Older people and others who tire when walking need help to swing each leg forward. They want an exoskeleton for the hips, worn over ordinary clothes on daily walks. It must have nothing to charge. It should help while they walk, leave them alone when they sit, and load them little when they stand still. The wearer sets its strength by hand while wearing it. The leg units come off the waist part without tools, so that the waist part can be washed.

A consumer brand sells it and has it made under contract, so both sides must work alike out of the box and no fitter is at hand. The maker produces braces and walking aids. Its moulds have slides but cannot form threads, and its sewing room works flat only.

| Need | Target or limit |
|---|---|
| Help at each hip, strongest setting | 2.4 N m from 10° behind upright on |
| Weakest setting | at most 70% of that |
| Load on a standing wearer, each hip | at most 1 N m |
| Thigh travel from upright | 25° back, 105° forward |
| Side step, measured at the thigh attachment | 50 mm outward |
| Waist; thigh | 80 to 105 cm; 40 to 50 cm |
| Leg length | adjusts by 40 mm, then holds a 50 N pull |
| Width over the hips, smallest setting | 430 mm, to fit between chair arms |
| Mass | 1.25 kg |
| Duty | 3,000 strides a leg a day for 3 years, with sweat and light rain |
| Volume | 10,000 a year |
| Price from the factory | 120 euros a set |

---

**Help in the stride, peace when standing**

With nothing to charge, the energy must come from the leg itself: it loads a spring as it goes back, and the spring returns it. The thigh attachment sits about 0.35 m from the hip, so 2.4 N m is only 7 N on the thigh. The difficulty is where in the swing that torque appears.

A torsion spring on the hip axis is the simplest answer. If it starts at 30° of flexion and reaches 2.4 N m at 10° of extension, it already pushes with 2.4 × 30/40 = 1.8 N m on someone standing upright. If it starts at upright, it reaches 2.4 × 25/10 = 6 N m at 25°. Neither will do. I need a torque that stays low, rises quickly, then stays level, so I use a cam and a compression spring.

The cam has a 13 mm base radius and lifts a 12 mm roller by 7.5 mm over 65°, with a dwell for sitting. Torque before friction is spring force times slope. The spring has 2.8 mm wire, 17 mm outside diameter and 9 active coils: 79,300 × 2.8⁴ / (8 × 14.2³ × 9) = 23.6 N/mm. At full preload, 6 mm:

- upright: 173 N × 5.1 mm/rad = 0.88 N m
- 10° back: 212 N × 13.4 mm/rad = 2.8 N m

After that the slope eases as the force grows. With friction assumed at 0.2 in the slider's guide and 0.1 in the bushes, 2.4 N m comes back from 10° to the stop. Loading against the same friction takes 3.3 N m, and that sizes everything downstream.

At the stop the spring carries 320 N and about 690 MPa with the curvature factor. It is then 36.5 mm long, against 30.8 mm solid.

**Keeping the hips narrow**

The spring needs 46.5 mm. Stood outward on the hip axis, it alone would put the half width at 169 + 46 = 215 mm, the whole 430 mm limit before any cam or wall. I lay it flat in a tail that points back and down. Width is then 2 × (169 + 19.8 + 2.1) = 382 mm.

The pod's base is die-cast A380 aluminium. The spring never goes slack in use, and a plastic base would creep under it. The slider's guides and the thrust bearing's seat are milled, because cast draft would let the slider rock and tilt the bearing. The cover carries no spring force, so it is PC-ABS; a second casting would spend money for nothing.

The price also settles the cam. It is sintered, with its track induction hardened, instead of milled. Its lobe is symmetrical, so one tool serves both sides. Only bracket, base, cover, arm and rod are handed.

The cam turns on an 8 mm case-hardened shaft in two flanged PTFE composite bushes. The shaft is pressed into the base and steadied at its far end by an aluminium plate. The roller runs on a needle bearing in an acetal slider.

**Setting the strength**

The tail's tip is a knob on a left-hand M5 screw, so clockwise gives more help. A bronze nut moves the spring's rear end by 5 mm, from 1 to 6 mm of preload. That is 6.25 turns; with eight clicks a turn, each click is 0.1 mm. A thrust ball bearing carries the screw, so the knob turns easily under load. The wall behind it takes the full 320 N. I tie it into the nut's guide ribs with a heel rounded to R3, because a sharp corner there would start a crack.

**From hip to thigh**

A straight bar down the outside of the leg would be simpler. But 7 N applied 75 mm from the thigh's middle twists the cuff with 0.5 N m. I bring a bent rod round to the front, and a band pulls the thigh from behind.

The arm leaving the pod is 3 mm 42CrMo4, stamped and hardened. The hip's torque alone gives 3,300 / (3 × 12²/6) = 46 MPa in its 12 mm shank, and about 60 MPa at the tab's first screw hole. The cuff's side force also bends the plate across its thickness, which is to be tested. The rod is 5.5 mm of the same steel, chosen for stiffness. I estimate 2° of wind-up; a 4.5 mm rod would be 2.2 times as soft and deliver the torque later still.

Between them sits a knuckle with a side hinge, metal injection moulded because it combines a fork, a groove and a rounded outside. Its 4 mm pin turns in two bushes 11.2 mm apart. The whole 3.3 N m puts 295 N on each, or 25 MPa over 4 × 3 mm. With the cuff's side force I estimate up to 43 MPa, still to be tested.

For length, the rod slides in a glass-filled nylon sleeve, and a collar closes four jaws on it. At a friction of 0.2, 50 N needs 250 N of squeeze. The shallow cone turns about 80 N of collar thrust into that, easily reached by hand. As the moulds form no threads, the sleeve's is chased and the collar's tapped.

**Holding on to a soft belt**

The 3.3 N m has to end in webbing. A V-shaped bracket in PA6-GF30 puts its two clips 134 mm apart, so each takes 3.3/0.134 = 25 N up or down. Each clip squeezes the 1.5 mm ply into a 1.0 mm gap, and hooks close underneath so that a stride cannot lift it off. A finger on the tongue frees it. The webbing's loose tail has its own passage, so the belt can be tightened with the legs on. The bracket slides 117 mm along the webbing to find the hip joint.

The pad is cloth, a 1.5 mm PP sheet, 5 mm foam and lining, all die-cut and sewn flat.

**Buying and building**

Buckle, keepers, binding, bearings, bushes, pins, ball plungers, E-clips and fastening screws are bought. There are no cables or hoses.

Stop pads and plunger are glued into the base. The adjuster, knob, spring and slider follow, with the knob backed off. The cam, already fixed to its arm, is set in, and the shaft is pressed through from the body side. Retaining plate, cover and bracket close the pod. Knuckle and rod are screwed to the arm, collar and sleeve slide on, and the leg clips to the finished belt. The cuffs are hooked on last. The cover comes off with four screws, but the shaft is a press fit, so a worn cam means a new pod.

**Against the brief**

The changes asked for below are not yet in the model that follows; the side hinge, the rod, the cuff's band and the cam with its pads hold up its release.

- Help, 2.4 N m at 10°: only just reached at the cam, on assumed friction and with nothing over for the spring's tolerance, and missed at most thighs. The new flank needs a margin for both, set once friction is measured. With the rod's 2° of wind-up a slim thigh has it from 9°, a mean one from 12° and a thick one from 15°. A loose cuff adds about 4°. Firm pads in the cuff must hold every thigh as far from the rod as a thick one, and the cam must reach full slope about 5° earlier, on a steeper flank that keeps upright below 1 N m. The rear stop must come 5° earlier too, which leaves 32 − 5 = 27° of travel and spares the thrust wall a harder push. Even so, a thick thigh gets its help at 15 − 5 = 10° only in a snug cuff, and at 14° in a loose one; how snug wearers draw it, and what they then hold when standing, has to be tested before the flank is settled. The band also needs a stretch panel or the like to take up those 4°, taut enough that it hardly gives under the 7 N pull.
- Weakest setting: met, 63% at worst.
- Both sides alike: not shown. Ticks and clicks set both nuts the same, but springs vary, so they must be paired by measured force.
- Standing load: met at 0.88 N m for a mean thigh; missed for the slimmest, who stands 3° further up the flank and holds 1.4 N m at full setting. Turning the knob back brings it to 0.5. That costs help, so the new pads and flank must cure this too.
- Thigh travel: met, at least 32° back and 117° forward.
- Side step: the hinge meets it, with about 60 mm at the cuff. But its pin stands nearly upright, so the cuff also turns 30° and moves about 30 mm forward; whether it still sits well on the thigh is to be tested. There is no separate joint for spreading the legs, so wider steps flex the rod. That would hold back an older wearer who catches a stumble with a wide step, so the pin must lie fore and aft and let the leg spread. Its range, the knuckle and the rod's upper end have to be worked out. That pin lies outside the leg's own joint, so the cuff will slide along the thigh as the leg spreads, which belongs in the same test.
- Waist: met, 71 to 120 cm. At the very top the pod stops about 2 mm short of the hip joint.
- Thigh: 35 to 55 cm by layout; to be tested on wearers in ordinary clothes.
- Length: 50 mm, met. The 50 N hold is to be tested.
- Width: met, 382 mm at the 71 cm waist.
- Mass: met, 1.0 kg nominal. My tally of the pieces is nearer 1.1 kg, so the first sets get weighed.
- Duty: to be tested. The thrust wall has the thinnest margin: I estimate 120 to 140 MPa in long strides, against a yield of 160. Fatigue counts too, over 3,000 × 365 × 3 = 3.3 million strides. At full setting the force swings between 142 and 320 N, which is milder than the full reversal for which A380's fatigue strength of about 140 MPa holds, but pores in the casting lower that strength. The wall's life has to be calculated first, and the wall thickened if it falls short. The arm's slot is open and only grease protects the cam, so rain and grit belong in the same test. I estimate that 58 N at the cuff bends the rod for good, so a fall can spoil it. A thicker rod, with sleeve and collar to match, has to be worked out.
- Legs off without tools, strength set by hand, nothing to charge: met. The belt left to wash is cloth, foam and plastic; a wash test must show that it keeps its shape. No push when sitting: met, as the roller is on the dwell beyond 30° of flexion.
- Volume: met in the choice of tooled processes; capacity is to be tested in the first run.
- Price: not costed; quotes have to be added up against the 120 euros before tools are ordered. The shared pieces, sintered cam and plastic cover serve it.

design.py (build123d, millimetres) builds the pieces and their assembly, and ends with product, the parts list, where each made piece names the folder of its shop programs. Its other words: bodies: what moves as one, the first standing still; joins: how the copies of a body hold; joints: a tree, each at 0 in the pose drawn; stops: copies that meet at the end of a range; couples: gears, screws, belts and cables; followers: pushed along until they touch; springs: their two ends; order: each copy with the way it comes from, and how far; show: about six seconds of the product at work; stands: false if it is held, hung or bolted down; mounted: what a wall, door or bench holds; along: threaded on before the wire is fixed; in_place: wound, tied or threaded where it sits; yearly: how many are made in a year; spec: the ratings, loads, sizes and flows of such a product. Part 1 of 3:

FILE: design.py
"""Unpowered hip walking aid: a padded belt, two cam-and-spring pods, two bent rods and two thigh cuffs."""
import functools
import math

from build123d import *


LEFT, RIGHT = 1, -1
SIDES = (LEFT, RIGHT)
BASE_UP = (Align.CENTER, Align.CENTER, Align.MIN)
DRAFT = 1
RIB_DRAFT = 0.6
CAST_DRAFT = 2.2
LEAD_IN = 0.4
MOULDED_PLAY = 0.25  # between pieces that are moulded or cast
SCREW_D, SCREW_PITCH, SCREW_L, SCREW_HOLE = 3, 0.5, 8, 3.4  # all machine screws are M3 x 8
SUNK_HEAD_D, COUNTERSINK_D, SUNK_HOLE = 2.24 * SCREW_D, 6.8, 3.2  # ISO 10642
TAP_SPARE, DRILL_SPARE = 1, 1.5  # the thread runs so far past a screw's tip, and the hole past the thread

# Stance. A pod's own axes: x back along its tail, y up (down on the right), z outward from its seam.
HIP_X, HIP_Z = 169, 334
BELT_PITCH = 5  # the front of the belt stands higher than its back
POD_YAW = 6  # the pods toe out
POD_PITCH = 28  # the tails point down
STANCE = 14  # degrees by which the thighs stand forward of upright as drawn: 11 for a thick thigh, 17 for the slimmest
FLEXION, EXTENSION = 120, 35  # from the upright thigh; the slot in the rim runs on as far as rising from a low seat needs
HIP_BACK, HIP_FORWARD = -EXTENSION - STANCE, FLEXION - STANCE
SWING_OUT, SWING_IN = 30, 15
LENGTH_TRAVEL = 25  # each way
PRELOAD_TRAVEL = 2.5  # each way

# Hip bracket: a V in plan, with a belt clip at the end of each arm
BRACKET_T, BRACKET_EDGE_R = 3.5, 0.7
BRACKET_CORNER, BRACKET_R = (-8, -1), 45
FRONT_ARM, REAR_ARM = 46, 29  # degrees inward from the pod's plane
REAR_ARM_EXTRA = 12
ARM_EDGE = [(15, -41, 24), (58, 27, 35), (91, 44, 3), (91, 84, 3), (70, 84, 8), (70, 68, 6), (21, 42, 5)]  # along the arm, height, corner radius
BRACKET_CREST = (2, 47, 40)
WINDOW_R, WINDOW_NECK_R = 0.8, 2.5  # the larger one rounds the neck by which the clip's head hangs on the arm
WINDOWS = [[(70, 38, WINDOW_R), (77.3, 41.5, WINDOW_R), (77.3, 66, WINDOW_R), (70, 66, WINDOW_NECK_R)],
           [(79.2, 43, WINDOW_R), (86.5, 46.5, WINDOW_R), (86.5, 66, WINDOW_R), (79.2, 66, WINDOW_R)]]
HEAD_EDGE = [(71, 66.8, 0.5), (90, 66.8, 0.5), (90, 84, 2), (71, 84, 7)]  # the clip's head, which rolls over toward the belt
HEAD_ROLL_R, HEAD_ROLL_FROM, HEAD_FLOOR = 9, 76, 2.5
HEAD_POCKET = [(73, 69, 0.8), (86.5, 69, 0.8), (86.5, 82, 0.8), (73, 82, 5.5)]
HEAD_BAR, HEAD_BAR_DEPTH = [(72, 76, 0.3), (87.5, 76, 0.3), (87.5, 77.6, 0.3), (72, 77.6, 0.3)], 3  # across the pocket
LEDGE = [(88, 43.6, 0.5), (90.5, 45, 0.5), (90.5, 48.5, 0.5), (88, 48.5, 0.5)]  # on the arm's tip; it reaches only as far as the belt's tail
# Behind each arm hang a jaw and a sprung tongue. The belt's tail lies loose before the jaw; the one ply that carries load is squeezed behind it
JAW_DEPTH, JAW_FACE, TONGUE_FACE, CLIP_BACK = 6.4, 9.2, 11.8, 14.2  # under the arm's outer face
TONGUE_FROM, TONGUE_TO, JAW_SIDE, CLIP_FOOT = 73, 86, 0.8, 21
CLIP_RIBS, CLIP_BITE = (76, 82), 0.5  # two pairs of ribs face each other and bite alike from top to bottom
HOOK_W, HOOK_GAP, HOOK_NOSE, HOOK_CHEEK = 3.2, 1.8, 1.2, 3.6  # the jaw's two hooks latch under the webbing and past the tongue, which a finger lifts to free it
BOSS_D, BOSS_FLARE = 50, 3
MOUNT_R, MOUNT_ANGLES = 18, (30, 150, 270)
ACCESS_D = 5  # lets a driver reach the cover's upper screw

# Belt
WEB_W, WEB_T, WEB_HEIGHT = 38, 1.5, 47  # height of its middle over the hip axis
WEB_FRONT_Y, WEB_FRONT_R, WEB_CLIP_R, WEB_REAR_R = -99, 30, 20, 35
WEB_DEPTH, WEB_TAIL_DEPTH = (JAW_FACE + TONGUE_FACE) / 2, JAW_DEPTH - WEB_T / 2 - 0.05  # of the two plies' middles under the bracket's outer face
WEB_DIP, WEB_TAIL_R = 9, 88  # degrees by which it turns in from the rear clip to the pad, and the tail out to the front clip
WEB_SEWN_TO = 4  # it is sewn to the pad from here to the end of the back's curve
WEB_TACK, WEB_RISE, WEB_RISE_R = 77, 30, 4  # and by one bar tack that ends so far along the front arm: the bracket slides 117 forward from where it is drawn
WAIST_MOST, WEB_TAIL_LEFT = 1200, 55  # the largest waist, and the tail that is then left beyond the buckle's bar
HEM_R, HEM_LEAN = 2.3, 10  # the tail's end is folded back and sewn once it is threaded, and cannot pass the buckle
WEB_LOOP_R, WEB_LOOP_BACK = 3.2, 45
WEB_PLY = WEB_T + 0.15  # from the middle of one layer to the next
PAD_DEPTH = 15
PAD_TIP, PAD_TIP_ANGLE = (41, -91), 12
PAD_REAR_RUN, PAD_QUARTER_ANGLE, PAD_BACK_Y = 122, 67, 116
PAD_RADII = (45, 75, 40, 100)  # front, side, rear, back
PAD_END_R, PAD_END_HEIGHT = 31, 52
PAD_TOP = [(0, 72), (0.3, 72), (0.7, 85), (1, PAD_END_HEIGHT + PAD_END_R)]  # share of the way from the back to the round end, height
PAD_BOTTOM = [(0, -5), (0.56, 22), (1, PAD_END_HEIGHT - PAD_END_R)]
FACE_T, STIFFENER_T, FOAM_T, LINING_T = 1, 1.5, 5, 1
PAD_T = FACE_T + STIFFENER_T + FOAM_T + LINING_T
BINDING_T, BINDING_LAP = 0.8, 5.5
LAYER_GAP = 0.01  # between layers of cloth that lie on each other
KEEPER_W, KEEPER_WALL, KEEPER_SLOT = 8, 2, (39, 3.5)
BUCKLE_L, BUCKLE_W, BUCKLE_H, BUCKLE_WALL = 72, 45, 9, 1.5  # for 38 mm webbing
BUCKLE_SEAM, BUCKLE_BODY, BUCKLE_BAR_X, BUCKLE_BAR_D, BUCKLE_END_BAR = 12, 19.5, 24.5, 4.8, 4
BUCKLE_BAY_X, BUCKLE_BAY, BUCKLE_BAY_BEVEL = -6, (11, 9), 1.2

# Pod shell: a round end about the hip axis, and a tail through rows
POD_WALL, POD_RIM = 2, 3
CROWN_STEP = (1.4, 0.2)  # the raised crown stands on a step, which fades from the round end to the tail
POD_ROWS = [  # x, top, bottom, crease above, crease below, height of the crease, of the crown, depth of the base
    (0, 42, -42, 25, -25, 18, 20.5, 9.5),
    (10, 41.3, -41, 24.6, -24.2, 18, 20.5, 9.5),
    (20, 39.3, -37.1, 23.7, -21.7, 18, 20.5, 9.5),
    (30, 36.4, -31.5, 22, -18.6, 17.9, 20.4, 9.5),
    (40, 32.6, -26, 19.7, -15.9, 17.5, 20, 9.4),
    (50, 28.2, -21.7, 17.2, -13.7, 16.8, 19.3, 8.9),
    (60, 23.5, -18.4, 14.6, -12, 15.8, 18.4, 8),
    (70, 18.7, -15.4, 12, -10.4, 14.6, 17.4, 6.9),
    (80, 13.9, -12.3, 9.4, -8.7, 13.1, 16.3, 5.7),
    (90, 8.8, -8.8, 6.4, -6.4, 11.2, 14.6, 4.5)]
TAIL_X = POD_ROWS[-1][0]
FLOOR_Z = POD_WALL - POD_ROWS[0][-1]
SEAT_Z, PILOT_D, PILOT_H = -10, 13, 2  # where the base lies on the bracket
PEG_R, PEG_ANGLE, PEG_D = 18, 90, 4  # carries the hip's torque into the bracket
SLOT_DEPTH, SLOT_PLAY = 4.4, 3  # the slot's ends stay clear of the arm while it squeezes a stop pad
UNDER_ARM_Z, MOUNT_BOSS_D = -4.9, 7.5
COVER_SCREWS = [(-2, 31), (44, -18), (58, 13.6), (58, -13.6)]
COVER_BOSS_D, COVER_PILOT_D, COVER_PILOT_Z, COVER_SPIGOT = 4.8, 1.8, 6.2, 1
TUBE_D, TUBE_BORE, TUBE_HOLE, TUBE_SEAT_Z = 7.8, 4.6, 2.6, -2.8

# Mechanism in the pod, greased at cam, roller, channel and adjuster
SPRING_Z = 5.5
SHAFT_D, SHAFT_L, SHAFT_Z, SHAFT_BOSS_D = 8, 27.5, SEAT_Z - PILOT_H, 15
SHAFT_SEAT_D, SHAFT_JOURNAL_D = SHAFT_D + 0.04, SHAFT_D - 0.03  # pressed into the base; running in the bushes and a slip fit in the retaining plate
SHAFT_HEAD_D, SHAFT_HEAD_T, SHAFT_POINT = 10, 1, 1
BUSH_OD, BUSH_L, BUSH_FLANGE_D, BUSH_FLANGE_T = 10, 7.5, 15, 1
BUSH_CHAMFER = BUSH_FLANGE_T  # in cam and arm, it clears the bend under the flange of a wrapped bush, ISO 3547
BUSH_MOUTH_D = BUSH_OD + 2 * BUSH_CHAMFER
CAM_R, CAM_W, CAM_BOSS_D, CAM_TOP_Z = 13, 7, 13.6, 11.5  # the width: of the hardened track
CAM_ROOT_R = 0.5
CAM_FOOT = 30  # degrees of flexion from the upright thigh at which the roller begins to rise
CAM_NOSE, CAM_ARC = 20, 5  # degrees in which the rise ends past the stop, and that each arc of the track spans
CAM_UPRIGHT = 5.1  # the slope at the upright thigh is gentle, so that a standing wearer holds little
# Slope times spring force is the hip's torque before friction: it is full at 10 degrees of extension, then the slope eases as the force grows
CAM_SLOPES = [(-CAM_FOOT, 0), (0, CAM_UPRIGHT), (10, 13.4), (20, 10.5), (EXTENSION, 8.5), (EXTENSION + CAM_NOSE, 0)]  # degrees of extension, mm a radian
CAM_RISE = CAM_FOOT + EXTENSION
CAM_LOBE = CAM_RISE + CAM_NOSE
CAM_ANGLE = CAM_FOOT - STANCE - CAM_LOBE  # of the lobe from the tail, as drawn
LIFT = CAM_UPRIGHT * math.radians((CAM_FOOT - STANCE) ** 2 / (2 * CAM_FOOT))  # of the roller, as drawn
CAM_PIN_R, CAM_PIN_L, CAM_PIN_D = 9.3, 12, 3  # two pins carry the torque; two screws between them hold the arm on
PIN_D, PIN_L = 4, 13.8  # a ground needle roller, DIN 5402: the pin of the roller and of the side hinge
NEEDLE_OD, NEEDLE_W, NEEDLE_WALL, NEEDLE_D, NEEDLES = 8, 8, 0.5, 1.5, 8  # needle bearing HK0408
ROLLER_D, ROLLER_W, ROLLER_BORE, ROLLER_CHAMFER = 12, NEEDLE_W, NEEDLE_OD - 0.02, 0.3
ROLLER_PIN_HOLE = PIN_D - 0.05  # a press fit
ROLLER_X = CAM_R + ROLLER_D / 2
SLIDER_W, SLIDER_H, SLIDER_NOSE_R, SLIDER_SHOULDER = 22, 14, 4.5, 0  # lengths from the roller's axis
SLIDER_SEAT, SLIDER_SKIRT, SLIDER_FORK, SLIDER_PLAY = 9, 23, ROLLER_W + 0.3, 0.2  # the play: each side
SPIGOT_D, SPIGOT_L, SKIRT_GAP = 10.8, 6, 13
SPRING_D, SPRING_WIRE, SPRING_COILS, SPRING_FREE, SPRING_ROOM = 17, 2.8, 9, 50, 46.5  # 24 N/mm, up to 300 N in a long stride; the room: on the cam's dwell
SPRING_FITTED = SPRING_ROOM - LIFT
SPRING_X = ROLLER_X + SLIDER_SEAT
NUT_X, NUT_D, NUT_W, NUT_T, NUT_FOOT = SPRING_X + SPRING_ROOM, 16.4, 14, 2.8, 8
NUT_NEST_D, NUT_NEST = 8.5, 1.3  # takes the screw's collar
NUT_RELIEF_D = 6.6  # clears the end of the thread, so that the nut stops on the collar
ADJUSTER_D, ADJUSTER_PITCH, ADJUSTER_STEM_D = 5, 0.8, 4.5  # a left-hand thread: clockwise gives more help
ADJUSTER_STEM_L, ADJUSTER_SEAT_D, ADJUSTER_SEAT_L, ADJUSTER_COLLAR_D, ADJUSTER_COLLAR_T = 19, 4.95, 9, 8, 1.5
ADJUSTER_X = NUT_X + PRELOAD_TRAVEL + NUT_T - NUT_NEST + ADJUSTER_COLLAR_T
CLIP_GROOVE_D, CLIP_D, CLIP_T, CLIP_LAND = 3.2, 7, 0.6, 1.5  # an E-clip, DIN 6799, ends the nut's travel
CLIP_X = NUT_X - PRELOAD_TRAVEL - SPIGOT_L - CLIP_T
ADJUSTER_L = ADJUSTER_X - ADJUSTER_COLLAR_T - CLIP_X + CLIP_LAND
THRUST_BORE, THRUST_OD, THRUST_H, THRUST_WASHER_T, THRUST_BALL_D, THRUST_BALLS = 5, 10, 4, 1.2, 1.6, 7  # thrust ball bearing F5-10M
THRUST_X, THRUST_T, THRUST_TOP, THRUST_HALF, THRUST_HOLE = ADJUSTER_X + THRUST_H, 3.4, 10.4, (4.2, 7.2), 5.2  # the wall; half its width at the top and at the seam
THRUST_FACE_Z = 0.3  # the bearing's seat is milled down to here
HEEL_L, HEEL_R = 1.6, 3  # the wall's heel reaches so far under the bearing, and is rounded into the nut's two ribs
STEM_SLOT = THRUST_HOLE + MOULDED_PLAY
CHANNEL_WALL, CHANNEL_FROM, CHANNEL_TO, CHANNEL_LOW, CHANNEL_END = 1.8, 21.5, 47, 5.5, 69
CHANNEL_SET_BACK = 3  # the lower wall begins so much later and lets the arm by; the cam presses the slider's nose on the upper one
GUIDE_HALF, BORE_HALF, NUT_HALF = SLIDER_W / 2 + SLIDER_PLAY, SPRING_D / 2 + 0.3, NUT_W / 2 + 0.3
MILL_STOCK, GUIDE_END, SEAT_HALF = 0.25, CHANNEL_TO + 5, THRUST_OD / 2 + 3.5  # milled: the guides and their ledges to here, and the bearing's seat so wide
RAIL_Z = SPRING_Z - SLIDER_H / 2 - SLIDER_PLAY
PIN_RAIL_FROM, PIN_RAIL_TO = 17, 27  # this rail and the retaining plate shut the roller's pin in
PLATE_Z, PLATE_T, PLATE_SLOT = SPRING_Z + SLIDER_H / 2 + SLIDER_PLAY, 2, 5.4
PLATE_EDGE = [(-10, -12, 9), (CHANNEL_TO, -12, 2), (CHANNEL_TO, -PLATE_SLOT, 1), (PIN_RAIL_TO, -PLATE_SLOT, 2), (PIN_RAIL_TO, PLATE_SLOT, 2),
              (CHANNEL_TO, PLATE_SLOT, 1), (CHANNEL_TO, 15.5, 3), (30, 19.5, 20), (0, 24, 6), (-10, 14, 8)]
POSTS, POST_D = [(2, 19.2), (15, 16.4), (29, 14.4)], 6
PLATE_PEG, PLATE_PEG_D, PLATE_PEG_BOSS_D = (40, 13.4), 2.8, 4.2  # clocks the retaining plate
STOP_PAD, STOP_PAD_H, STOP_PAD_PROUD, STOP_WALL = (9, 10.5, 5), 6, 2, 1.6  # face, back, depth
STOP_RADII = (31.5, 35)  # flexion, extension
KNOB_X, KNOB_D, KNOB_L, KNOB_TIP_R, KNOB_BORE, KNOB_GRIP = TAIL_X + 0.3, 17.4, 16, 3.6, ADJUSTER_STEM_D - 0.05, 8.8
FLUTES, FLUTE_R, FLUTE_FLOOR_R, FLUTE_FROM, FLUTE_LEAN = 8, 2.2, 6, 2, 4  # the fingers' grip on the knob
CLICKS, CLICK_R, CLICK_FLANK, CLICK_DEPTH = 8, 7.4, 35, 0.35  # a sprung ball drops so deep into dimples in the knob's face: 0.1 mm of preload a click
PLUNGER_D, PLUNGER_L, PLUNGER_BALL, PLUNGER_STROKE = 3, 7, 2, 0.7  # smooth ball plunger, GN 614.3
PLUNGER_X, PLUNGER_Z, PLUNGER_WALL = TAIL_X + 0.05, SPRING_Z - CLICK_R, 0.9  # its nose
PLUNGER_HOLE = PLUNGER_D + 0.1  # it is set with retaining compound
PLUNGER_PRESSED = PLUNGER_X + PLUNGER_STROKE - KNOB_X - CLICK_DEPTH  # in a dimple
GAUGE_L, GAUGE_H = 2 * PRELOAD_TRAVEL + 3, 2.5  # a window in the tail's underside, in which the bright nut's front edge shows the setting
TICKS, TICK_W, TICK_DEPTH = 6, 0.5, 0.45  # on the base's rim under the window, ten clicks apart

# Arm, knuckle and rod
ARM_ANGLE = -97  # from the tail
ARM_T, ARM_Z, ARM_W, ARM_HUB_R, ARM_ELBOW, ARM_BEND = 3, -SLOT_DEPTH / 2, 12, 14, 57.5, 45
ARM_BORE, CAM_FOOT_Z = BUSH_OD + 0.2, ARM_Z + ARM_T / 2
TAB_W, TAB_L, TAB_HOLE = 10, 25.5, 6
TAB_GROOVE = TAB_W + 0.1  # its walls key the tab to the knuckle
EYE_D, EYE_L, EYE_FLATS, EYE_CHAMFER = 8, 10, 7.2, 0.3  # upset on the rod's end, inside the fork; its two ground flats bear on the cheeks
HINGE_BUSH_OD, HINGE_BUSH_L, HINGE_PLAY = 5.5, 3, 0.2
HINGE_HOLE = PIN_D - 0.01  # ground within 0.003 for pins of the 0 to -0.002 sort; the pin is pressed into the rod's eye, and turns in the fork's bushes
FORK_GAP = EYE_FLATS + HINGE_PLAY
KNUCKLE_W, KNUCKLE_H, KNUCKLE_PITCH, KNUCKLE_HINGE, KNUCKLE_EDGE_R = 13, 14.2, 15, 28, 1.6
KNUCKLE_BARREL_R = 4.5  # its outer side is rounded like a barrel
KNUCKLE_SCREWS = [(0, 0), (KNUCKLE_PITCH, 0)]
KNUCKLE_SEAT_Z = ARM_T - KNUCKLE_W / 2  # the arm lies flush in a groove on the inner side
KNUCKLE_POCKETS, KNUCKLE_POCKET_W, KNUCKLE_POCKET_DEPTH = [(7.5, 8), (18.6, 2)], 9, 7.5  # middle and length; cored out under the arm
ROD_D, ROD_FIRST_RUN = 5.5, 33
ROD_RADII, ROD_KNEE_Z, ROD_TIP_Z, ROD_CHAMFER = (25, 65), 232, 66, 0.3

# Sleeve, collar and cuff. The sleeve's own origin: on the floor under the rod, y toward the thigh.
SLEEVE_X, SLEEVE_Y, SLEEVE_TURN = 94, -152, 5
SLEEVE_PROFILE = [(4, 0), (4.8, 1), (5.8, 47), (5.4, 100)]  # radius, height
SLEEVE_BORE, CORE_TIP_D, SLEEVE_BLEND = ROD_D + 0.1, 4.2, 6
# The lock's two threads are chased and tapped after moulding, as these moulds form no threads
THREAD_D, THREAD_PITCH, THREAD_Z, THREAD_L = 12, 1.5, 101.5, 8.5  # as on a cable gland
COLLET_D, COLLET_TOP_Z, COLLET_SLIT, COLLET_L = (9.7, 7.7), 118, 1.2, 13
JAW_D, JAW_OPEN_D, JAW_L = ROD_D - 0.08, SLEEVE_BORE + 0.05, 5  # closed on the rod by the collar, and as moulded
COLLAR_SKIRT, COLLAR_SPARE = 3, 1.5  # its plain mouth covers the end of the sleeve's thread; how far it could go on from where it is tight
SIGHT_HOLE_D, SIGHT_HOLE_Z, SIGHT_HOLE_PITCH, SIGHT_HOLES = 2, 38, 15, 5
THIGH_PLATE_R, THIGH_PLATE_T, THIGH_PLATE_Y = 48, 4, -1.9
THIGH_PLATE_EDGE = [(24, 0.8, 25), (35, 5, 5), (35, 36.5, 7), (20, 36.5, 2.4), (20, 30.5, 2.4), (27.5, 30.5, 1.5), (27.5, 8.5, 4), (17.5, 8.5, 4), (17.5, 34, 5), (3, 50, 1)]
COLLAR_D, COLLAR_Z, COLLAR_H, COLLAR_NECK_D, COLLAR_NECK_H, COLLAR_SHOULDER = 17.5, 101, 20, 11, 3, 12
# The band's ends are as narrow as the straps and follow them round the hooks: the cuff closes on thighs of 35 to 55 cm.
STRAP_W, STRAP_T, STRAP_Z, STRAP_LOOP_R = 20, 2, 20, 3.8
STRAP_LOOP, STRAP_ANGLE = (27.1, 9.5), 40  # where the strap turns round the hook, and the way it leaves
STRAP_SEWN, STRAP_LIFT_TURN, STRAP_END_TURN, STRAP_LIFT_R = 30, 25, 56, 25  # its root is sewn in between the band's face and lining
BAND_FOAM_T, BAND_FACE_T, BAND_LINING_T, BAND_R, BAND_FROM = STRAP_T, 1, 0.5, 76, 14
BAND_TOP = [(0, 43), (0.36, 43), (0.64, STRAP_Z + STRAP_W / 2), (1, STRAP_Z + STRAP_W / 2)]  # share of the way from the back to the end, height
BAND_BOTTOM = [(0, 0), (0.36, 0), (0.64, STRAP_Z - STRAP_W / 2), (1, STRAP_Z - STRAP_W / 2)]


# ---- Geometry ----

def sin(degrees):
    return math.sin(math.radians(degrees))


def cos(degrees):
    return math.cos(math.radians(degrees))


def tan(degrees):
    return math.tan(math.radians(degrees))


def polar(length, degrees):
    return Vector(length * cos(degrees), length * sin(degrees))


def bearing(way):
    return math.degrees(math.atan2(way.Y, way.X))


def meet(a, a_heading, b, b_heading):
    """Where two lines cross."""
    return a + polar((b - a).cross(polar(1, b_heading)).Z / sin(b_heading - a_heading), a_heading)


def eased(rows, share):
    """The height at that share of the way, on a gentle curve through the rows."""
    for (a, low), (b, high) in zip(rows, rows[1:]):
        if share <= b:
            return low + (high - low) * (1 - cos(180 * (share - a) / (b - a))) / 2
    return rows[-1][1]


class Course:
    """A line in plan: straights (a length) and arcs (radius, degrees; positive turns left)."""

    def __init__(self, start, heading, moves):
        self.start, self.heading, self.moves = start, heading, moves
        self.lengths = [m[0] * math.radians(abs(m[1])) if isinstance(m, tuple) else m for m in moves]
        self.length = sum(self.lengths)

    @classmethod
    def through(cls, corners, radii):
        """From the first corner to the last, with a radius at each one between."""
        ways = [b - a for a, b in zip(corners, corners[1:])]
        turns = [(bearing(b) - bearing(a) + 180) % 360 - 180 for a, b in zip(ways, ways[1:])]
        cuts = [0, *(r * tan(abs(turn) / 2) for r, turn in zip(radii, turns)), 0]
        moves = [ways[0].length - cuts[1]]
        for k, arc in enumerate(zip(radii, turns), 1):
            moves += [arc, ways[k].length - cuts[k] - cuts[k + 1]]
        return cls(corners[0], bearing(ways[0]), moves)

    def at(self, run, aside=0):
        """The point so far along and so far to the left, and the heading there."""
        point, heading = self.start, self.heading
        for move, length in zip(self.moves, self.lengths):
            step = min(run, length)
            if isinstance(move, tuple):
                turn = move[1] * step / length
                point, heading = point + polar(2 * move[0] * sin(abs(turn) / 2), heading + turn / 2), heading + turn
            else:
                point += polar(step, heading)
            run -= step
        return point + polar(aside, heading + 90), heading

    def edges(self, aside=0):
        edges, run = [], 0
        for move, length in zip(self.moves, self.lengths):
            a, middle, b = (self.at(run + length * share, aside)[0] for share in (0, 0.5, 1))
            edges.append(Edge.make_three_point_arc(a, middle, b) if isinstance(move, tuple) else Edge.make_line(a, b))
            run += length
        return edges

    def ribbon(self, right, left):
        """The face between two lines beside the course."""
        ends = [Edge.make_line(self.at(run, right)[0], self.at(run, left)[0]) for run in (0, self.length)]
        face = Face(Wire(self.edges(right) + self.edges(left) + ends))
        return face if face.normal_at().Z > 0 else -face

    def across(self, run):
        """The upright plane across the course: x to the left, y up."""
        point, heading = self.at(run)
        return Plane(point, x_dir=polar(1, heading + 90), z_dir=polar(1, heading))


def outline(corners):
    """The edges through corners (x, y, radius)."""
    points = [Vector(x, y) for x, y, _ in corners]
    start = points[0] + (points[-1] - points[0]).normalized() * corners[0][2] * tan((points[0] - points[-1]).get_angle(points[1] - points[0]) / 2)
    course = Course.through([start, *points, start], [r for _, _, r in corners])
    return Course(start, course.heading, course.moves[1:]).edges()


def rounded(corners):
    face = Face(Wire(outline(corners)))
    return face if face.normal_at().Z > 0 else -face


def add_cone(d, start, end, draft=RIB_DRAFT, mode=Mode.ADD):
    """A post or hole along z that is d across at the end and widens toward the start."""
    wide = d / 2 + abs(end - start) * tan(draft)
    radii = (wide, d / 2) if end > start else (d / 2, wide)
    with Locations((0, 0, min(start, end))):
        Cone(*radii, abs(end - start), align=BASE_UP, mode=mode)


def lead_in(d, *mouths, size=LEAD_IN):
    """Chamfers a hole of diameter d at these places, whose z points out of the hole."""
    with Locations(*mouths), Locations((0, 0, -size)):
        Cone(d / 2, d / 2 + 2 * size, 2 * size, align=BASE_UP, mode=Mode.SUBTRACT)


def tapped_holes(grip, *mouths):
    """Blind holes, whose z points out, for screws that come through a piece so thick."""
    deep, core, down = SCREW_L - grip + TAP_SPARE, (SCREW_D - SCREW_PITCH) / 2, (Align.CENTER, Align.CENTER, Align.MAX)
    with Locations(*mouths):
        Cylinder(SCREW_D / 2, deep, align=down, mode=Mode.SUBTRACT)
        Cylinder(core, deep + DRILL_SPARE, align=down, mode=Mode.SUBTRACT)
        with Locations((0, 0, -deep - DRILL_SPARE)):
            Cone(0, core, 0.6 * core, align=down, mode=Mode.SUBTRACT)


def inset(corners, by):
    """The corners of an outline whose sides lie so much further in."""
    points = [Vector(x, y) for x, y, _ in corners]
    sides = list(zip(points[-1:] + points, points))
    inward = math.copysign(90, sum(a.cross(b).Z for a, b in sides))
    lines = [(a + polar(by, bearing(b - a) + inward), bearing(b - a)) for a, b in sides]
    return [(*tuple(meet(*a, *b))[:2], corner[2]) for a, b, corner in zip(lines, lines[1:] + lines, corners)]


def drafted(corners, start, end, draft=RIB_DRAFT):
    """A prism along z that has these corners at the start and narrows toward the end."""
    levels = ((start, corners), (end, inset(corners, abs(end - start) * tan(draft))))
    return Solid.make_loft([Pos(0, 0, z) * Wire(outline(level)) for z, level in levels], ruled=True)


def rib(x0, x1, y0, y1, top, foot=SEAT_Z):
    """A cast rib with these sizes at its top, drafted down to its foot."""
    grow = (top - foot) * tan(CAST_DRAFT)
    (y0, y1), levels = sorted((y0, y1)), ((foot, grow), (top, 0))
    return Solid.make_loft([Wire.make_polygon([(x0 - g, y0 - g, z), (x1 + g, y0 - g, z), (x1 + g, y1 + g, z), (x0 - g, y1 + g, z)]) for z, g in levels], ruled=True)


# ---- Places ----

BELT = Pos(0, 0, HIP_Z) * Rot(-BELT_PITCH, 0, 0)
ALONG_TAIL, OVER = Rot(0, 90, 0), Rot(180, 0, 0)
FLIP = {LEFT: Location(), RIGHT: OVER}  # a flat piece serves both sides, turned over
TURN_OVER = {LEFT: Location(), RIGHT: Rot(0, 180, 0)}  # so does a strap
MOUNTS = [tuple(polar(MOUNT_R, angle))[:2] for angle in MOUNT_ANGLES]


def hip_plane(side):
    return Plane((side * HIP_X, 0, 0), x_dir=(-side * sin(POD_YAW), cos(POD_YAW), 0), z_dir=(side * cos(POD_YAW), sin(POD_YAW), 0))


def in_pod(side, x=0, y=0, z=0, angle=0):
    return BELT * hip_plane(side).location * Rot(0, 0, -side * POD_PITCH) * Pos(x, side * y, z) * Rot(0, 0, side * angle)


def on_spring_axis(side, x):
    return in_pod(side, x, 0, SPRING_Z)


def in_knuckle(side, x=0, y=0, z=0):
    """x forward from the rear screw, y along the side hinge, z outward."""
    return in_pod(side, z=CAM_FOOT_Z - KNUCKLE_SEAT_Z, angle=ARM_ANGLE) * Pos(ARM_ELBOW, 0, 0) * Rot(0, 0, -side * ARM_BEND) * Pos(TAB_HOLE + x, y, z)


def in_sleeve(side, z=0):
    return Pos(side * SLEEVE_X, SLEEVE_Y, z) * Rot(0, 0, side * SLEEVE_TURN)


def way(place, x=0, y=0, z=0):
    return (place * Pos(x, y, z)).position - place.position


# ---- Belt ----

FRONT_HEADING, REAR_HEADING = 90 - FRONT_ARM + POD_YAW, 90 + REAR_ARM + POD_YAW  # in the belt's plan, going back along the left side
QUARTER_HEADING = 90 + PAD_QUARTER_ANGLE


def under_corner(depth):
    """The corner of a line that runs so deep under the left bracket's V."""
    corner = hip_plane(LEFT).from_local_coords((BRACKET_CORNER[0], 0, BRACKET_CORNER[1]))
    return meet(corner + polar(depth, FRONT_HEADING + 90), FRONT_HEADING, corner + polar(depth, REAR_HEADING + 90), REAR_HEADING)


def pad_corners():
    """The pad's outer face on the left, from the middle of its round end to the back."""
    side, end = under_corner(PAD_DEPTH), Vector(*PAD_TIP) + polar(PAD_END_R, PAD_TIP_ANGLE)
    rear = side + polar(PAD_REAR_RUN, REAR_HEADING)
    return [end, meet(end, PAD_TIP_ANGLE, side, FRONT_HEADING), side, rear, meet(rear, QUARTER_HEADING, Vector(0, PAD_BACK_Y), 180)]


PAD_COURSE = Course.through(pad_corners() + [Vector(-p.X, p.Y) for p in pad_corners()[::-1]], PAD_RADII + PAD_RADII[::-1])


def heights(course, run, bottom, top):
    share = abs(2 * run / course.length - 1)
    return eased(bottom, share), eased(top, share)


def stations(course, count=60):
    return [course.length * k / count for k in range(count + 1)]


def cut_to_heights(course, bottom, top, right, left):
    """All that lies between a soft band's lower and upper edge, a little beyond its faces."""
    wires = []
    for run in stations(course):
        low, high = heights(course, run, bottom, top)
        plane = course.across(run).offset({0: -1, course.length: 1}.get(run, 0))
        wires.append(Wire.make_polygon([plane.from_local_coords(p) for p in ((right - 1, low), (left + 1, low), (left + 1, high), (right - 1, high))]))
    return Solid.make_loft(wires)


def pad_layer(depth, thickness):
    with BuildPart() as layer:
        extrude(Pos(0, 0, -PAD_END_R) * PAD_COURSE.ribbon(depth, depth + thickness), 5 * PAD_END_R)
        add(cut_to_heights(PAD_COURSE, PAD_BOTTOM, PAD_TOP, depth, depth + thickness), mode=Mode.INTERSECT)
        for run, out in ((0, -1), (PAD_COURSE.length, 1)):  # the round ends
            point, heading = PAD_COURSE.at(run, depth)
            with BuildSketch(Plane(point + Vector(0, 0, PAD_END_HEIGHT), x_dir=polar(out, heading), z_dir=polar(1, heading + 90))):
                Circle(PAD_END_R)
                Rectangle(2 * PAD_END_R, 3 * PAD_END_R, align=(Align.MIN, Align.CENTER), mode=Mode.INTERSECT)
            extrude(amount=thickness)
    return layer.part


def make_belt_face():
    return pad_layer(0, FACE_T)


def make_belt_stiffener():
    return pad_layer(FACE_T, STIFFENER_T)


def make_belt_foam():
    return pad_layer(FACE_T + STIFFENER_T, FOAM_T)


def make_belt_lining():
    return pad_layer(PAD_T - LINING_T, LINING_T)


def binding_section(run, upper):
    """Tape folded over the pad's edge, with a rolled crown: its corners in turn."""
    edge, up, t = heights(PAD_COURSE, run, PAD_BOTTOM, PAD_TOP)[upper], 1 if upper else -1, BINDING_T
    near, far = -LAYER_GAP, PAD_T + LAYER_GAP
    crown = [(PAD_T / 2 + (PAD_T / 2 + t) * cos(a), 2.5 * t * sin(a)) for a in range(0, 181, 30)]
    corners = [(-t, -BINDING_LAP), (near, -BINDING_LAP), (near, 5 * LAYER_GAP), (far, 5 * LAYER_GAP), (far, -BINDING_LAP), (PAD_T + t, -BINDING_LAP), *crown]
    return [PAD_COURSE.across(run).from_local_coords((x, edge + up * y)) for x, y in corners]


def make_edge_binding():
    faces, runs = [], stations(PAD_COURSE, 150)
    for upper in (0, 1):
        rails = [Edge.make_spline(list(points), parameters=runs) for points in zip(*(binding_section(run, upper) for run in runs))]
        faces += [Face.make_surface_from_curves(a, b) for a, b in zip(rails, rails[1:] + rails)]
    for run, out in ((0, -1), (PAD_COURSE.length, 1)):  # round the pad's ends
        point, heading = PAD_COURSE.at(run)
        faces += Shell.revolve(Wire.make_polygon(binding_section(run, 1)), 180, Axis(point + Vector(0, 0, PAD_END_HEIGHT), polar(out, heading + 90))).faces()
    with BuildPart() as binding:
        add(Solid(Shell(faces)), clean=False)
    return binding.part


WEB_LIFT = WEB_T / 2 + LAYER_GAP


def quarter_line(off):
    """A point and the heading of the line that runs so far outside the pad, behind the rear clip."""
    return pad_corners()[3] + polar(off, QUARTER_HEADING - 90), QUARTER_HEADING


def loaded_course():
    """The ply that carries load: from the back of the pad through the rear clip, over the pad to the bar tack, and through the front clip to the buckle's bar."""
    start, bar, hip_r = Vector(WEB_SEWN_TO, PAD_BACK_Y + WEB_LIFT), Vector(BUCKLE_BAR_X, WEB_FRONT_Y), PAD_RADII[1] + WEB_LIFT
    tack = under_corner(0) - polar(WEB_TACK, FRONT_HEADING) + polar(PAD_DEPTH - WEB_LIFT, FRONT_HEADING + 90)
    dip = under_corner(PAD_DEPTH + PAD_RADII[1]) + polar(hip_r, REAR_HEADING - WEB_DIP - 90)
    lines = [(start, 0), quarter_line(WEB_LIFT), (under_corner(WEB_DEPTH), REAR_HEADING), (dip, REAR_HEADING - WEB_DIP), (tack, FRONT_HEADING),
             (tack, FRONT_HEADING + WEB_RISE), (under_corner(WEB_DEPTH), FRONT_HEADING), (bar, 0)]
    return Course.through([start, *(meet(*a, *b) for a, b in zip(lines, lines[1:])), bar],
                          (PAD_RADII[3] + WEB_LIFT, WEB_REAR_R, WEB_CLIP_R, hip_r, WEB_RISE_R, WEB_RISE_R, WEB_FRONT_R))


LOADED_COURSE = loaded_course()
WAIST = 2 * (WEB_SEWN_TO + LOADED_COURSE.length + BUCKLE_BAR_X) - 2 * math.pi * (PAD_T + WEB_LIFT)  # as drawn, the smallest
FRONT_BEND_END = LOADED_COURSE.length - LOADED_COURSE.lengths[-1]


def tail_course(start):
    """From the buckle back along the loaded ply, through the keeper and behind both arms of the bracket; it is as long as the largest waist needs."""
    parting = LOADED_COURSE.at(FRONT_BEND_END - WEB_FRONT_R * math.radians(FRONT_HEADING - WEB_DIP), WEB_PLY)[0]
    lines = [(start, 0), (parting, FRONT_HEADING - WEB_DIP), (under_corner(WEB_TAIL_DEPTH), FRONT_HEADING), (under_corner(WEB_TAIL_DEPTH), REAR_HEADING),
             quarter_line(WEB_LIFT + WEB_PLY), (Vector(0, PAD_BACK_Y), 0)]
    whole = Course.through([start, *(meet(*a, *b) for a, b in zip(lines, lines[1:]))], (WEB_FRONT_R + WEB_PLY, WEB_CLIP_R, WEB_TAIL_R, WEB_REAR_R))
    return whole.moves[:-1] + [(WAIST_MOST - WAIST) / 2 + WEB_TAIL_LEFT - sum(whole.lengths[:-1])]


def webbing_course():
    """The loaded ply, the loop round the buckle's bar, the tail and its hem."""
    r, a = WEB_LOOP_R, WEB_LOOP_BACK
    loaded = LOADED_COURSE.moves + [(r, 180 + a), (2 * r * cos(a) - WEB_PLY) / sin(a), (r, -a)]
    start = Course(LOADED_COURSE.start, 0, loaded).at(math.inf)[0]
    hem = [(HEM_R, -180 - HEM_LEAN), (HEM_R * (1 + cos(HEM_LEAN)) - WEB_PLY) / sin(HEM_LEAN)]
    return Course(LOADED_COURSE.start, 0, loaded + tail_course(start) + hem)


WEB_COURSE = webbing_course()


def make_waist_webbing():
    with BuildPart() as webbing:
        extrude(WEB_COURSE.ribbon(-WEB_T / 2, WEB_T / 2), WEB_W / 2, both=True)
    return webbing.part


def keeper_place(side):
    point, heading = LOADED_COURSE.at(FRONT_BEND_END - LOADED_COURSE.lengths[-2] / 2, WEB_PLY / 2 - 0.12)
    return BELT * Pos(0, 0, WEB_HEIGHT) * TURN_OVER[side] * Pos(point) * Rot(0, 0, heading)


def make_keeper():
    with BuildPart() as keeper:
        with BuildSketch(Plane.YZ):
            RectangleRounded(KEEPER_SLOT[1] + 2 * KEEPER_WALL, KEEPER_SLOT[0] + 2 * KEEPER_WALL, KEEPER_WALL + 0.5)
            RectangleRounded(KEEPER_SLOT[1], KEEPER_SLOT[0], 0.5, mode=Mode.SUBTRACT)
        extrude(amount=KEEPER_W / 2, both=True)
        fillet([e for f in keeper.faces().filter_by(Axis.X) for e in f.outer_wire().edges()], KEEPER_WALL / 3)
    return keeper.part


def add_ladder(side):
    """The end of a buckle half: a window, the bar that the webbing goes round and the bar that locks it."""
    slot = WEB_W + 1
    with Locations((side * (BUCKLE_BODY + BUCKLE_L / 2 - BUCKLE_END_BAR) / 2, 0, BUCKLE_H / 2)):
        Box(BUCKLE_L / 2 - BUCKLE_END_BAR - BUCKLE_BODY, slot, BUCKLE_H, mode=Mode.SUBTRACT)
    with Locations((side * (BUCKLE_L / 2 - BUCKLE_END_BAR / 2), 0, 0)):
        Box(2 * BUCKLE_END_BAR, slot, WEB_T + WEB_PLY, align=BASE_UP, mode=Mode.SUBTRACT)
    with Locations((side * BUCKLE_BAR_X, 0, WEB_T / 2 + WEB_LOOP_R)):
        Cylinder(BUCKLE_BAR_D / 2, slot + 1, rotation=(90, 0, 0))

def buckle_blank():
    with BuildPart() as blank:
        with BuildSketch():
            RectangleRounded(BUCKLE_L, BUCKLE_W, 4)
        extrude(amount=BUCKLE_H)
        with BuildSketch(Plane.XZ):  # arched over its length
            with BuildLine():
                arch = ThreePointArc((-BUCKLE_L / 2 - 1, 0.72 * BUCKLE_H), (0, BUCKLE_H - 0.1), (BUCKLE_L / 2 + 1, 0.72 * BUCKLE_H))
                Polyline(arch @ 1, (BUCKLE_L / 2 + 1, -1), (-BUCKLE_L / 2 - 1, -1), arch @ 0)
            make_face()
        extrude(amount=BUCKLE_W, both=True, mode=Mode.INTERSECT)
        fillet(blank.faces().sort_by(Axis.Z)[-1].edges(), 1)
    return blank.part


BUCKLE_POCKET = (BUCKLE_SEAM + BUCKLE_BODY - 2, BUCKLE_W - 6, BUCKLE_H - 2 * BUCKLE_WALL - 0.5)
BUCKLE_CATCH_X = BUCKLE_BAY_X + BUCKLE_BAY[0] - 1


def make_buckle_socket():
    long, wide, high = BUCKLE_POCKET
    with BuildPart() as socket:
        add(buckle_blank())
        split(bisect_by=Plane.YZ.offset(BUCKLE_SEAM), keep=Keep.BOTTOM)
        add_ladder(-1)
        with Locations((BUCKLE_SEAM - long / 2, 0, BUCKLE_WALL)):
            Box(long, wide, high, align=BASE_UP, mode=Mode.SUBTRACT)
        with BuildSketch():  # bays where the fingers reach the prongs
            with Locations(*[(BUCKLE_BAY_X, side * (BUCKLE_W / 2 + 1.5)) for side in SIDES]):
                Ellipse(*BUCKLE_BAY)
        extrude(amount=BUCKLE_H, mode=Mode.SUBTRACT)
        for side in SIDES:  # their bevelled rims
            for z, grow in ((BUCKLE_H - BUCKLE_BAY_BEVEL - 0.2, -0.2), (BUCKLE_H, BUCKLE_BAY_BEVEL + 0.2)):
                with BuildSketch(Plane((BUCKLE_BAY_X, side * (BUCKLE_W / 2 + 1.5), z))):
                    Ellipse(*(r + grow for r in BUCKLE_BAY))
            loft(mode=Mode.SUBTRACT)
        with Locations((BUCKLE_BAY_X, 0, BUCKLE_WALL)):
            Box(2 * (BUCKLE_CATCH_X - BUCKLE_BAY_X), BUCKLE_W, high, align=BASE_UP, mode=Mode.SUBTRACT)
    return socket.part


def make_buckle_plug():
    long, wide, high = BUCKLE_POCKET
    root, catch, tip, arm = BUCKLE_SEAM + 1, BUCKLE_CATCH_X - 0.1, BUCKLE_SEAM - long + 2, wide / 2 - 0.2
    with BuildPart() as plug:
        add(buckle_blank())
        split(bisect_by=Plane.YZ.offset(BUCKLE_SEAM + 0.2), keep=Keep.TOP)
        add_ladder(1)
        with BuildSketch(Plane.XY.offset(BUCKLE_WALL + 0.1)):
            with BuildLine():  # a prong, with its shoulder behind the socket's mouth
                back = ThreePointArc((catch, BUCKLE_W / 2 - 0.5), (BUCKLE_BAY_X - 3, BUCKLE_W / 2 - 1.5), (tip, arm - 3))
                Polyline(back @ 1, (tip, arm - 6), (BUCKLE_BAY_X, arm - 6), (catch, arm - 2.5), (root, arm - 2.5), (root, arm), (catch, arm), back @ 0)
            make_face()
            mirror(about=Plane.XZ)
            with Locations(((root + tip) / 2, 0)):
                Rectangle(root - tip, 5)
        extrude(amount=high - 0.2)
    return plug.part


BUCKLE_PLACE = BELT * Pos(0, WEB_FRONT_Y + WEB_T / 2, WEB_HEIGHT) * Rot(90, 0, 0)


# ---- Hip bracket ----

BRACKET_ARMS = ((-1, FRONT_ARM, 0), (1, REAR_ARM, REAR_ARM_EXTRA))  # the way back, angle, extra length


def on_arm(arm, corners):
    """Corners given along one of the bracket's arms, as seen along the hip axis."""
    back, angle, extra = arm
    return [(BRACKET_CORNER[0] + back * (run + extra) * cos(angle), *rest) for run, *rest in corners]


BRACKET_REACH = 240
BRACKET_COURSE = Course.through([Vector(*BRACKET_CORNER) + polar(run, angle) for run, angle in ((BRACKET_REACH, 180 + FRONT_ARM), (0, 0), (BRACKET_REACH, -REAR_ARM))], [BRACKET_R])


def bracket_layer(outer, inner):
    """All that lies between two depths under the V's outer face."""
    return Solid.extrude(Plane.XZ.offset(-BRACKET_REACH) * BRACKET_COURSE.ribbon(-inner, -outer), (0, -2 * BRACKET_REACH, 0))


def arm_level(arm, run, depth=0):
    """z so far along an arm and so deep under the V's outer face."""
    return BRACKET_CORNER[1] - (run + arm[2]) * sin(arm[1]) - depth / cos(arm[1])


GAP_TOP, HOOK_TOP = (WEB_HEIGHT + up * (WEB_W / 2 + 0.4) for up in (1, -1))
JAW_FROM, JAW_TO, CHEEK_TOP = TONGUE_FROM - JAW_SIDE, TONGUE_TO + JAW_SIDE, HOOK_TOP + HOOK_CHEEK
HOOKS_FROM, HOOKS_TO = TONGUE_FROM - HOOK_GAP - HOOK_W, TONGUE_TO + HOOK_GAP + HOOK_W
JAW_EDGE = [(HOOKS_FROM, CLIP_FOOT, 1), (HOOKS_TO, CLIP_FOOT, 1), (HOOKS_TO, CHEEK_TOP, 1.5), (JAW_TO, CHEEK_TOP, 0.5),
            (JAW_TO, GAP_TOP + 2, 0.5), (JAW_FROM, GAP_TOP + 2, 0.5), (JAW_FROM, CHEEK_TOP, 0.5), (HOOKS_FROM, CHEEK_TOP, 1.5)]


def arm_section(arm, height, corners):
    """A level outline through corners that lie so far along an arm and so deep."""
    return Wire.make_polygon([(on_arm(arm, [(run,)])[0][0], height, arm_level(arm, run, depth)) for run, depth in corners])


def arm_block(arm, corners, outer, inner, draft=RIB_DRAFT):
    """All within an outline on an arm and between two depths; it narrows inward, or with a negative draft widens."""
    runs = [run for run, *_ in corners]
    top, bottom = arm_level(arm, min(runs), outer) + 1, arm_level(arm, max(runs), inner) - 1
    return drafted(on_arm(arm, corners), top, bottom, draft) & bracket_layer(outer, inner)


def clip_room(arm, near, far, levels):
    """A room between two places along an arm, through levels of height, outer and inner depth; its sides draw apart downward."""
    sections = []
    for height, outer, inner in levels:
        grow = (levels[0][0] - height) * tan(RIB_DRAFT)
        sections.append(arm_section(arm, height, [(far + grow, outer), (near - grow, outer), (near - grow, inner), (far + grow, inner)]))
    return Solid.make_loft(sections, ruled=True)


def drawn_down(top, outer, inner, length):
    """The two levels of a room that is open below and widens that way."""
    grow = length * tan(RIB_DRAFT)
    return [(top, outer, inner), (top - length, outer - grow, inner + grow)]


def tail_passage(arm, outer=BRACKET_T - 0.05, length=50):
    """The room between an arm and its jaw."""
    return clip_room(arm, JAW_FROM - 0.2, JAW_TO + 0.2, drawn_down(GAP_TOP, outer, JAW_DEPTH, length))


def before_hooks(arm, length=15):
    """The same room where it widens, before the jaw's foot."""
    top = CHEEK_TOP + 0.2
    return clip_room(arm, HOOKS_FROM - 0.2, HOOKS_TO + 0.2, drawn_down(top, 1, JAW_DEPTH + (GAP_TOP - top) * tan(RIB_DRAFT), length))


def clip_gap(arm, length=50):
    """The room between jaw and tongue. Their faces have draft, and the crests of their ribs none."""
    sections, half = [], (WEB_T - CLIP_BITE) / 2
    for height, jaw, tongue in drawn_down(GAP_TOP, JAW_FACE, TONGUE_FACE, length):
        near, far = JAW_FROM - 0.2 - (JAW_FACE - jaw), JAW_TO + 0.2 + (JAW_FACE - jaw)
        faces = [[(near, face), *((run + along, depth) for run in CLIP_RIBS for along, depth in ((-1.4, face), (-0.4, crest), (0.4, crest), (1.4, face))), (far, face)]
                 for face, crest in ((jaw, WEB_DEPTH - half), (tongue, WEB_DEPTH + half))]
        sections.append(arm_section(arm, height, faces[0] + faces[1][::-1]))
    return Solid.make_loft(sections, ruled=True)


def clip_mouth(arm):
    """The funnel between the feet of jaw and tongue, which leads the webbing in."""
    return clip_room(arm, TONGUE_FROM - 0.3, TONGUE_TO + 0.3, [(HOOK_TOP, WEB_DEPTH - 0.4, WEB_DEPTH + 0.4), (CLIP_FOOT - 1, JAW_FACE - 0.7, CLIP_BACK - 0.7)])


def clip_legs(arm):
    """Jaw and tongue. Each hook is square on top, and has a ramp below that springs the tongue aside as the clip is pushed down over the webbing."""
    with BuildPart() as legs:
        add(arm_block(arm, JAW_EDGE, BRACKET_T - 1, CLIP_BACK))
        for side, out in ((TONGUE_FROM, -1), (TONGUE_TO, 1)):
            hook, past = side + out * HOOK_GAP, side + out * (HOOK_GAP + HOOK_W + 1)
            beside = [(side, GAP_TOP + 3), (side, CLIP_FOOT - 2), (hook, CLIP_FOOT - 2), (hook, HOOK_TOP), (past, HOOK_TOP), (past, GAP_TOP + 3)]
            add(arm_block(arm, [(*p, 0.3) for p in beside], JAW_FACE, CLIP_BACK + 1, -RIB_DRAFT), mode=Mode.SUBTRACT)
            ramp = [(HOOK_TOP - HOOK_NOSE + 0.1, CLIP_BACK + 0.1, CLIP_BACK + 1), (CLIP_FOOT - 0.5, JAW_FACE - 0.2, CLIP_BACK + 1)]
            add(clip_room(arm, *sorted((hook - out * HOOK_GAP / 3, past)), ramp), mode=Mode.SUBTRACT)
        for room in (tail_passage(arm, outer=1), before_hooks(arm), clip_gap(arm), clip_mouth(arm)):
            add(room, mode=Mode.SUBTRACT)
    return legs.part


def head_roll(arm):
    """All that lies outside the round in which the clip's head rolls over."""
    back, angle, _ = arm
    along, r, top = Vector(back * cos(angle), 0, -sin(angle)), HEAD_ROLL_R, HEAD_ROLL_FROM + 2 * HEAD_ROLL_R
    inward = Vector(-back * sin(angle), 0, -cos(angle))
    at = lambda depth, height: Vector(BRACKET_CORNER[0], height, BRACKET_CORNER[1]) + inward * depth
    a, middle, b = (at(r - r * cos(turn) - 0.02, HEAD_ROLL_FROM + r * sin(turn)) for turn in (0, 45, 85))
    rim = Wire([Edge.make_three_point_arc(a, middle, b), *Wire.make_polygon([b, at(r, top), at(-2, top), at(-2, HEAD_ROLL_FROM), a], close=False).edges()])
    return Solid.extrude(Face(rim), along * BRACKET_REACH / 2)


def rim_edges(solid):
    """The edges between the upright walls of a piece of the V and its two faces."""
    walls, faces = ([e for f in solid.faces() if (abs(f.normal_at().Z) < 0.1) == upright for e in f.edges()] for upright in (True, False))
    return [e for e in walls if e in faces]


def bracket_window(arm, corners, depth):
    """A window in an arm's outer face, so deep."""
    return arm_block(arm, corners, -1, depth)


def access_hole():
    """In line with the cover's upper screw."""
    with BuildPart() as hole:
        with Locations(Rot(0, 0, -POD_PITCH) * Pos(*COVER_SCREWS[0])):
            add_cone(ACCESS_D, 2 * SEAT_Z, 0)
    return hole.part


@functools.cache
def make_left_bracket():
    front, rear = BRACKET_ARMS
    with BuildPart() as bracket:
        add(drafted(on_arm(front, ARM_EDGE) + [BRACKET_CREST] + on_arm(rear, ARM_EDGE)[::-1], -80, 0))
        add(bracket_layer(0, BRACKET_T), mode=Mode.INTERSECT)
        fillet(rim_edges(bracket.part), BRACKET_EDGE_R)
        for arm in BRACKET_ARMS:
            add(clip_legs(arm))
            add(tail_passage(arm), mode=Mode.SUBTRACT)
            add(arm_block(arm, HEAD_EDGE, BRACKET_T - 1, CLIP_BACK))
            add(arm_block(arm, LEDGE, BRACKET_T - 1, WEB_TAIL_DEPTH - WEB_T / 2 - 0.05))
            add(head_roll(arm), mode=Mode.SUBTRACT)
            for window in WINDOWS:
                add(bracket_window(arm, window, BRACKET_T + 0.5), mode=Mode.SUBTRACT)
            bar = arm_block(arm, HEAD_BAR, HEAD_BAR_DEPTH, CLIP_BACK, -RIB_DRAFT)
            add(arm_block(arm, HEAD_POCKET, -1, CLIP_BACK - HEAD_FLOOR) - bar, mode=Mode.SUBTRACT)
        # the hollow boss that carries the pod
        boss = Solid.make_cone(BOSS_D / 2 + 25 * tan(BOSS_FLARE), BOSS_D / 2, 25, Plane.XY.offset(SEAT_Z - 25))
        add(boss - bracket_layer(BRACKET_T / 2, 40))
        add_cone(BOSS_D - 2 * BRACKET_T, SEAT_Z - 30, SEAT_Z - BRACKET_T, BOSS_FLARE, Mode.SUBTRACT)
        add_cone(PILOT_D + MOULDED_PLAY, SEAT_Z, SEAT_Z - PILOT_H - MOULDED_PLAY, mode=Mode.SUBTRACT)
        lead_in(PILOT_D + MOULDED_PLAY, (0, 0, SEAT_Z))
        with Locations(polar(PEG_R, PEG_ANGLE - POD_PITCH)):
            add_cone(PEG_D + MOULDED_PLAY, SEAT_Z, SEAT_Z - PILOT_H - MOULDED_PLAY, mode=Mode.SUBTRACT)
        with Locations(*[polar(MOUNT_R, angle - POD_PITCH) for angle in MOUNT_ANGLES]):
            add_cone(SCREW_HOLE, SEAT_Z, SEAT_Z - BRACKET_T, mode=Mode.SUBTRACT)
        add(access_hole(), mode=Mode.SUBTRACT)
    return bracket.part


def make_right_bracket():
    return mirror(make_left_bracket(), Plane.XZ)


# ---- Pod shell ----

def shell_section(row, outer, wall):
    """Half the pod across its tail: rim, bevel, step, crease, shoulder and crown. With a wall: the room inside."""
    x, top, bottom, crease_top, crease_bottom, crease_z, crown_z, depth = row
    tail = x / TAIL_X
    step = CROWN_STEP[1] + (CROWN_STEP[0] - CROWN_STEP[1]) * (1 - tail**2) ** 3
    stepped = outer and not wall
    flanks = []
    for up, edge, crease in ((1, top, crease_top), (-1, -bottom, -crease_bottom)):
        if outer:
            points = [(edge, 0), (edge - 0.3, POD_RIM), (crease + step / 4, crease_z - step), (crease - 4.4 + 1.8 * tail, crown_z - 0.6 - 0.4 * tail)]
        else:
            points = [(edge, 0), (edge - 0.4, 0.48 * depth), (edge - 0.3 * depth, 0.85 * depth), (edge - 0.7 * depth, depth)]
        points = [(y - wall * dy, z - wall * dz) for (y, z), (dy, dz) in zip(points, [(1.1, 0), (1.1, 0.3), (0.7, 0.75), (0.25, 1)])]
        if stepped:
            points.insert(3, (crease, crease_z))
        flanks.append([Vector(x, up * y, z if outer else -z) for y, z in points])
    bulges = (0, 0.015 + 0.075 * tail**2, *[0] * stepped, 0.05) if outer else (0, 0.08, 0.08)
    edges = []
    for flank, up in zip(flanks, (1, -1)):
        for a, b, bulge in zip(flank, flank[1:], bulges):
            out = (b - a).cross(Vector(up if outer else -up, 0, 0))
            edges.append(Edge.make_three_point_arc(a, (a + b) / 2 + out * bulge, b) if bulge else Edge.make_line(a, b))
    a, b = flanks[0][-1], flanks[1][-1]
    edges.append(Edge.make_three_point_arc(a, Vector(x, (a.Y + b.Y) / 2, crown_z - wall), b) if outer else Edge.make_line(a, b))
    return Wire([*edges, Edge.make_line(flanks[1][0], flanks[0][0])])


@functools.cache
def shell_body(outer, wall=0):
    """The cover's (outer) or the base's body, or with a wall the room in it."""
    sections = [shell_section(row, outer, wall) for row in POD_ROWS]
    with BuildPart() as body:
        revolve(Face(sections[0]).split(Plane.XZ, Keep.BOTTOM), Axis.Z, 180)
        add(Solid.make_loft(sections))
        split(bisect_by=Plane((TAIL_X - wall - 0.05, 0, 0), z_dir=(cos(DRAFT), 0, sin(DRAFT if outer else -DRAFT))), keep=Keep.BOTTOM)
    return body.part


def stem_slot(start, end):
    """A U for the adjuster's stem, open toward the base."""
    half, far = STEM_SLOT / 2, SPRING_Z + 1
    with BuildPart() as slot:
        with BuildSketch(Plane.YZ.offset(start)):
            with BuildLine():
                arc = ThreePointArc((-half, SPRING_Z), (0, SPRING_Z + half), (half, SPRING_Z))
                Polyline(arc @ 1, (half + far * tan(DRAFT), SPRING_Z - far), (-half - far * tan(DRAFT), SPRING_Z - far), arc @ 0)
            make_face()
        extrude(amount=end - start, dir=(1, 0, 0))
    return slot.part


def gauge_window():
    """A notch in the cover's lower rim, beside the adjuster's nut."""
    half = GAUGE_L / 2
    with BuildPart() as window:
        with BuildSketch(Plane((NUT_X + 0.5, -NUT_D / 2 - 1, 0), x_dir=(1, 0, 0), z_dir=(0, -1, 0))):
            Polygon((-half - 0.2, -1), (half + 0.2, -1), (half, GAUGE_H), (-half, GAUGE_H), align=None)
        extrude(amount=NUT_D / 2)
    return window.part


def gauge_tick(x):
    """A groove down the base's lower rim, from the seam."""
    (x0, _, y0, *_), (x1, _, y1, *_) = next(rows for rows in zip(POD_ROWS, POD_ROWS[1:]) if rows[1][0] > x)
    floor, deep = y0 + (y1 - y0) * (x - x0) / (x1 - x0) + TICK_DEPTH, POD_ROWS[0][-1] / 2
    groove = [(-TICK_W / 4, 0), (TICK_W / 4, 0), (0.8 * TICK_W, -1), (-0.8 * TICK_W, -1)]
    return Solid.extrude(Face(Wire.make_polygon([(x + u, floor + v, 0.1) for u, v in groove])), (0, deep * tan(CAST_DRAFT), -deep))


@functools.cache
def make_left_cover():
    with BuildPart() as bosses:
        with Locations(*COVER_SCREWS):
            add_cone(COVER_BOSS_D, POD_ROWS[0][6], -COVER_SPIGOT)
        add(shell_body(True, POD_WALL / 2) + Solid.make_box(200, 200, 10, Plane((-100, -100, -10))), mode=Mode.INTERSECT)
    with BuildPart() as cover:
        add(shell_body(True))
        add(shell_body(True, POD_WALL), mode=Mode.SUBTRACT)
        add(bosses.part)
        with Locations(*COVER_SCREWS):
            add_cone(COVER_PILOT_D - 0.1, -COVER_SPIGOT, COVER_PILOT_Z, mode=Mode.SUBTRACT)
        add(stem_slot(TAIL_X - 2 * POD_WALL, TAIL_X + 1), mode=Mode.SUBTRACT)
        add(gauge_window(), mode=Mode.SUBTRACT)
    return cover.part


def make_right_cover():
    return mirror(make_left_cover(), Plane.XZ)


STOPS = ((ARM_ANGLE - HIP_FORWARD, -1, STOP_RADII[0]), (ARM_ANGLE - HIP_BACK, 1, STOP_RADII[1]))  # the arm's angle, the side it meets on, and how far out
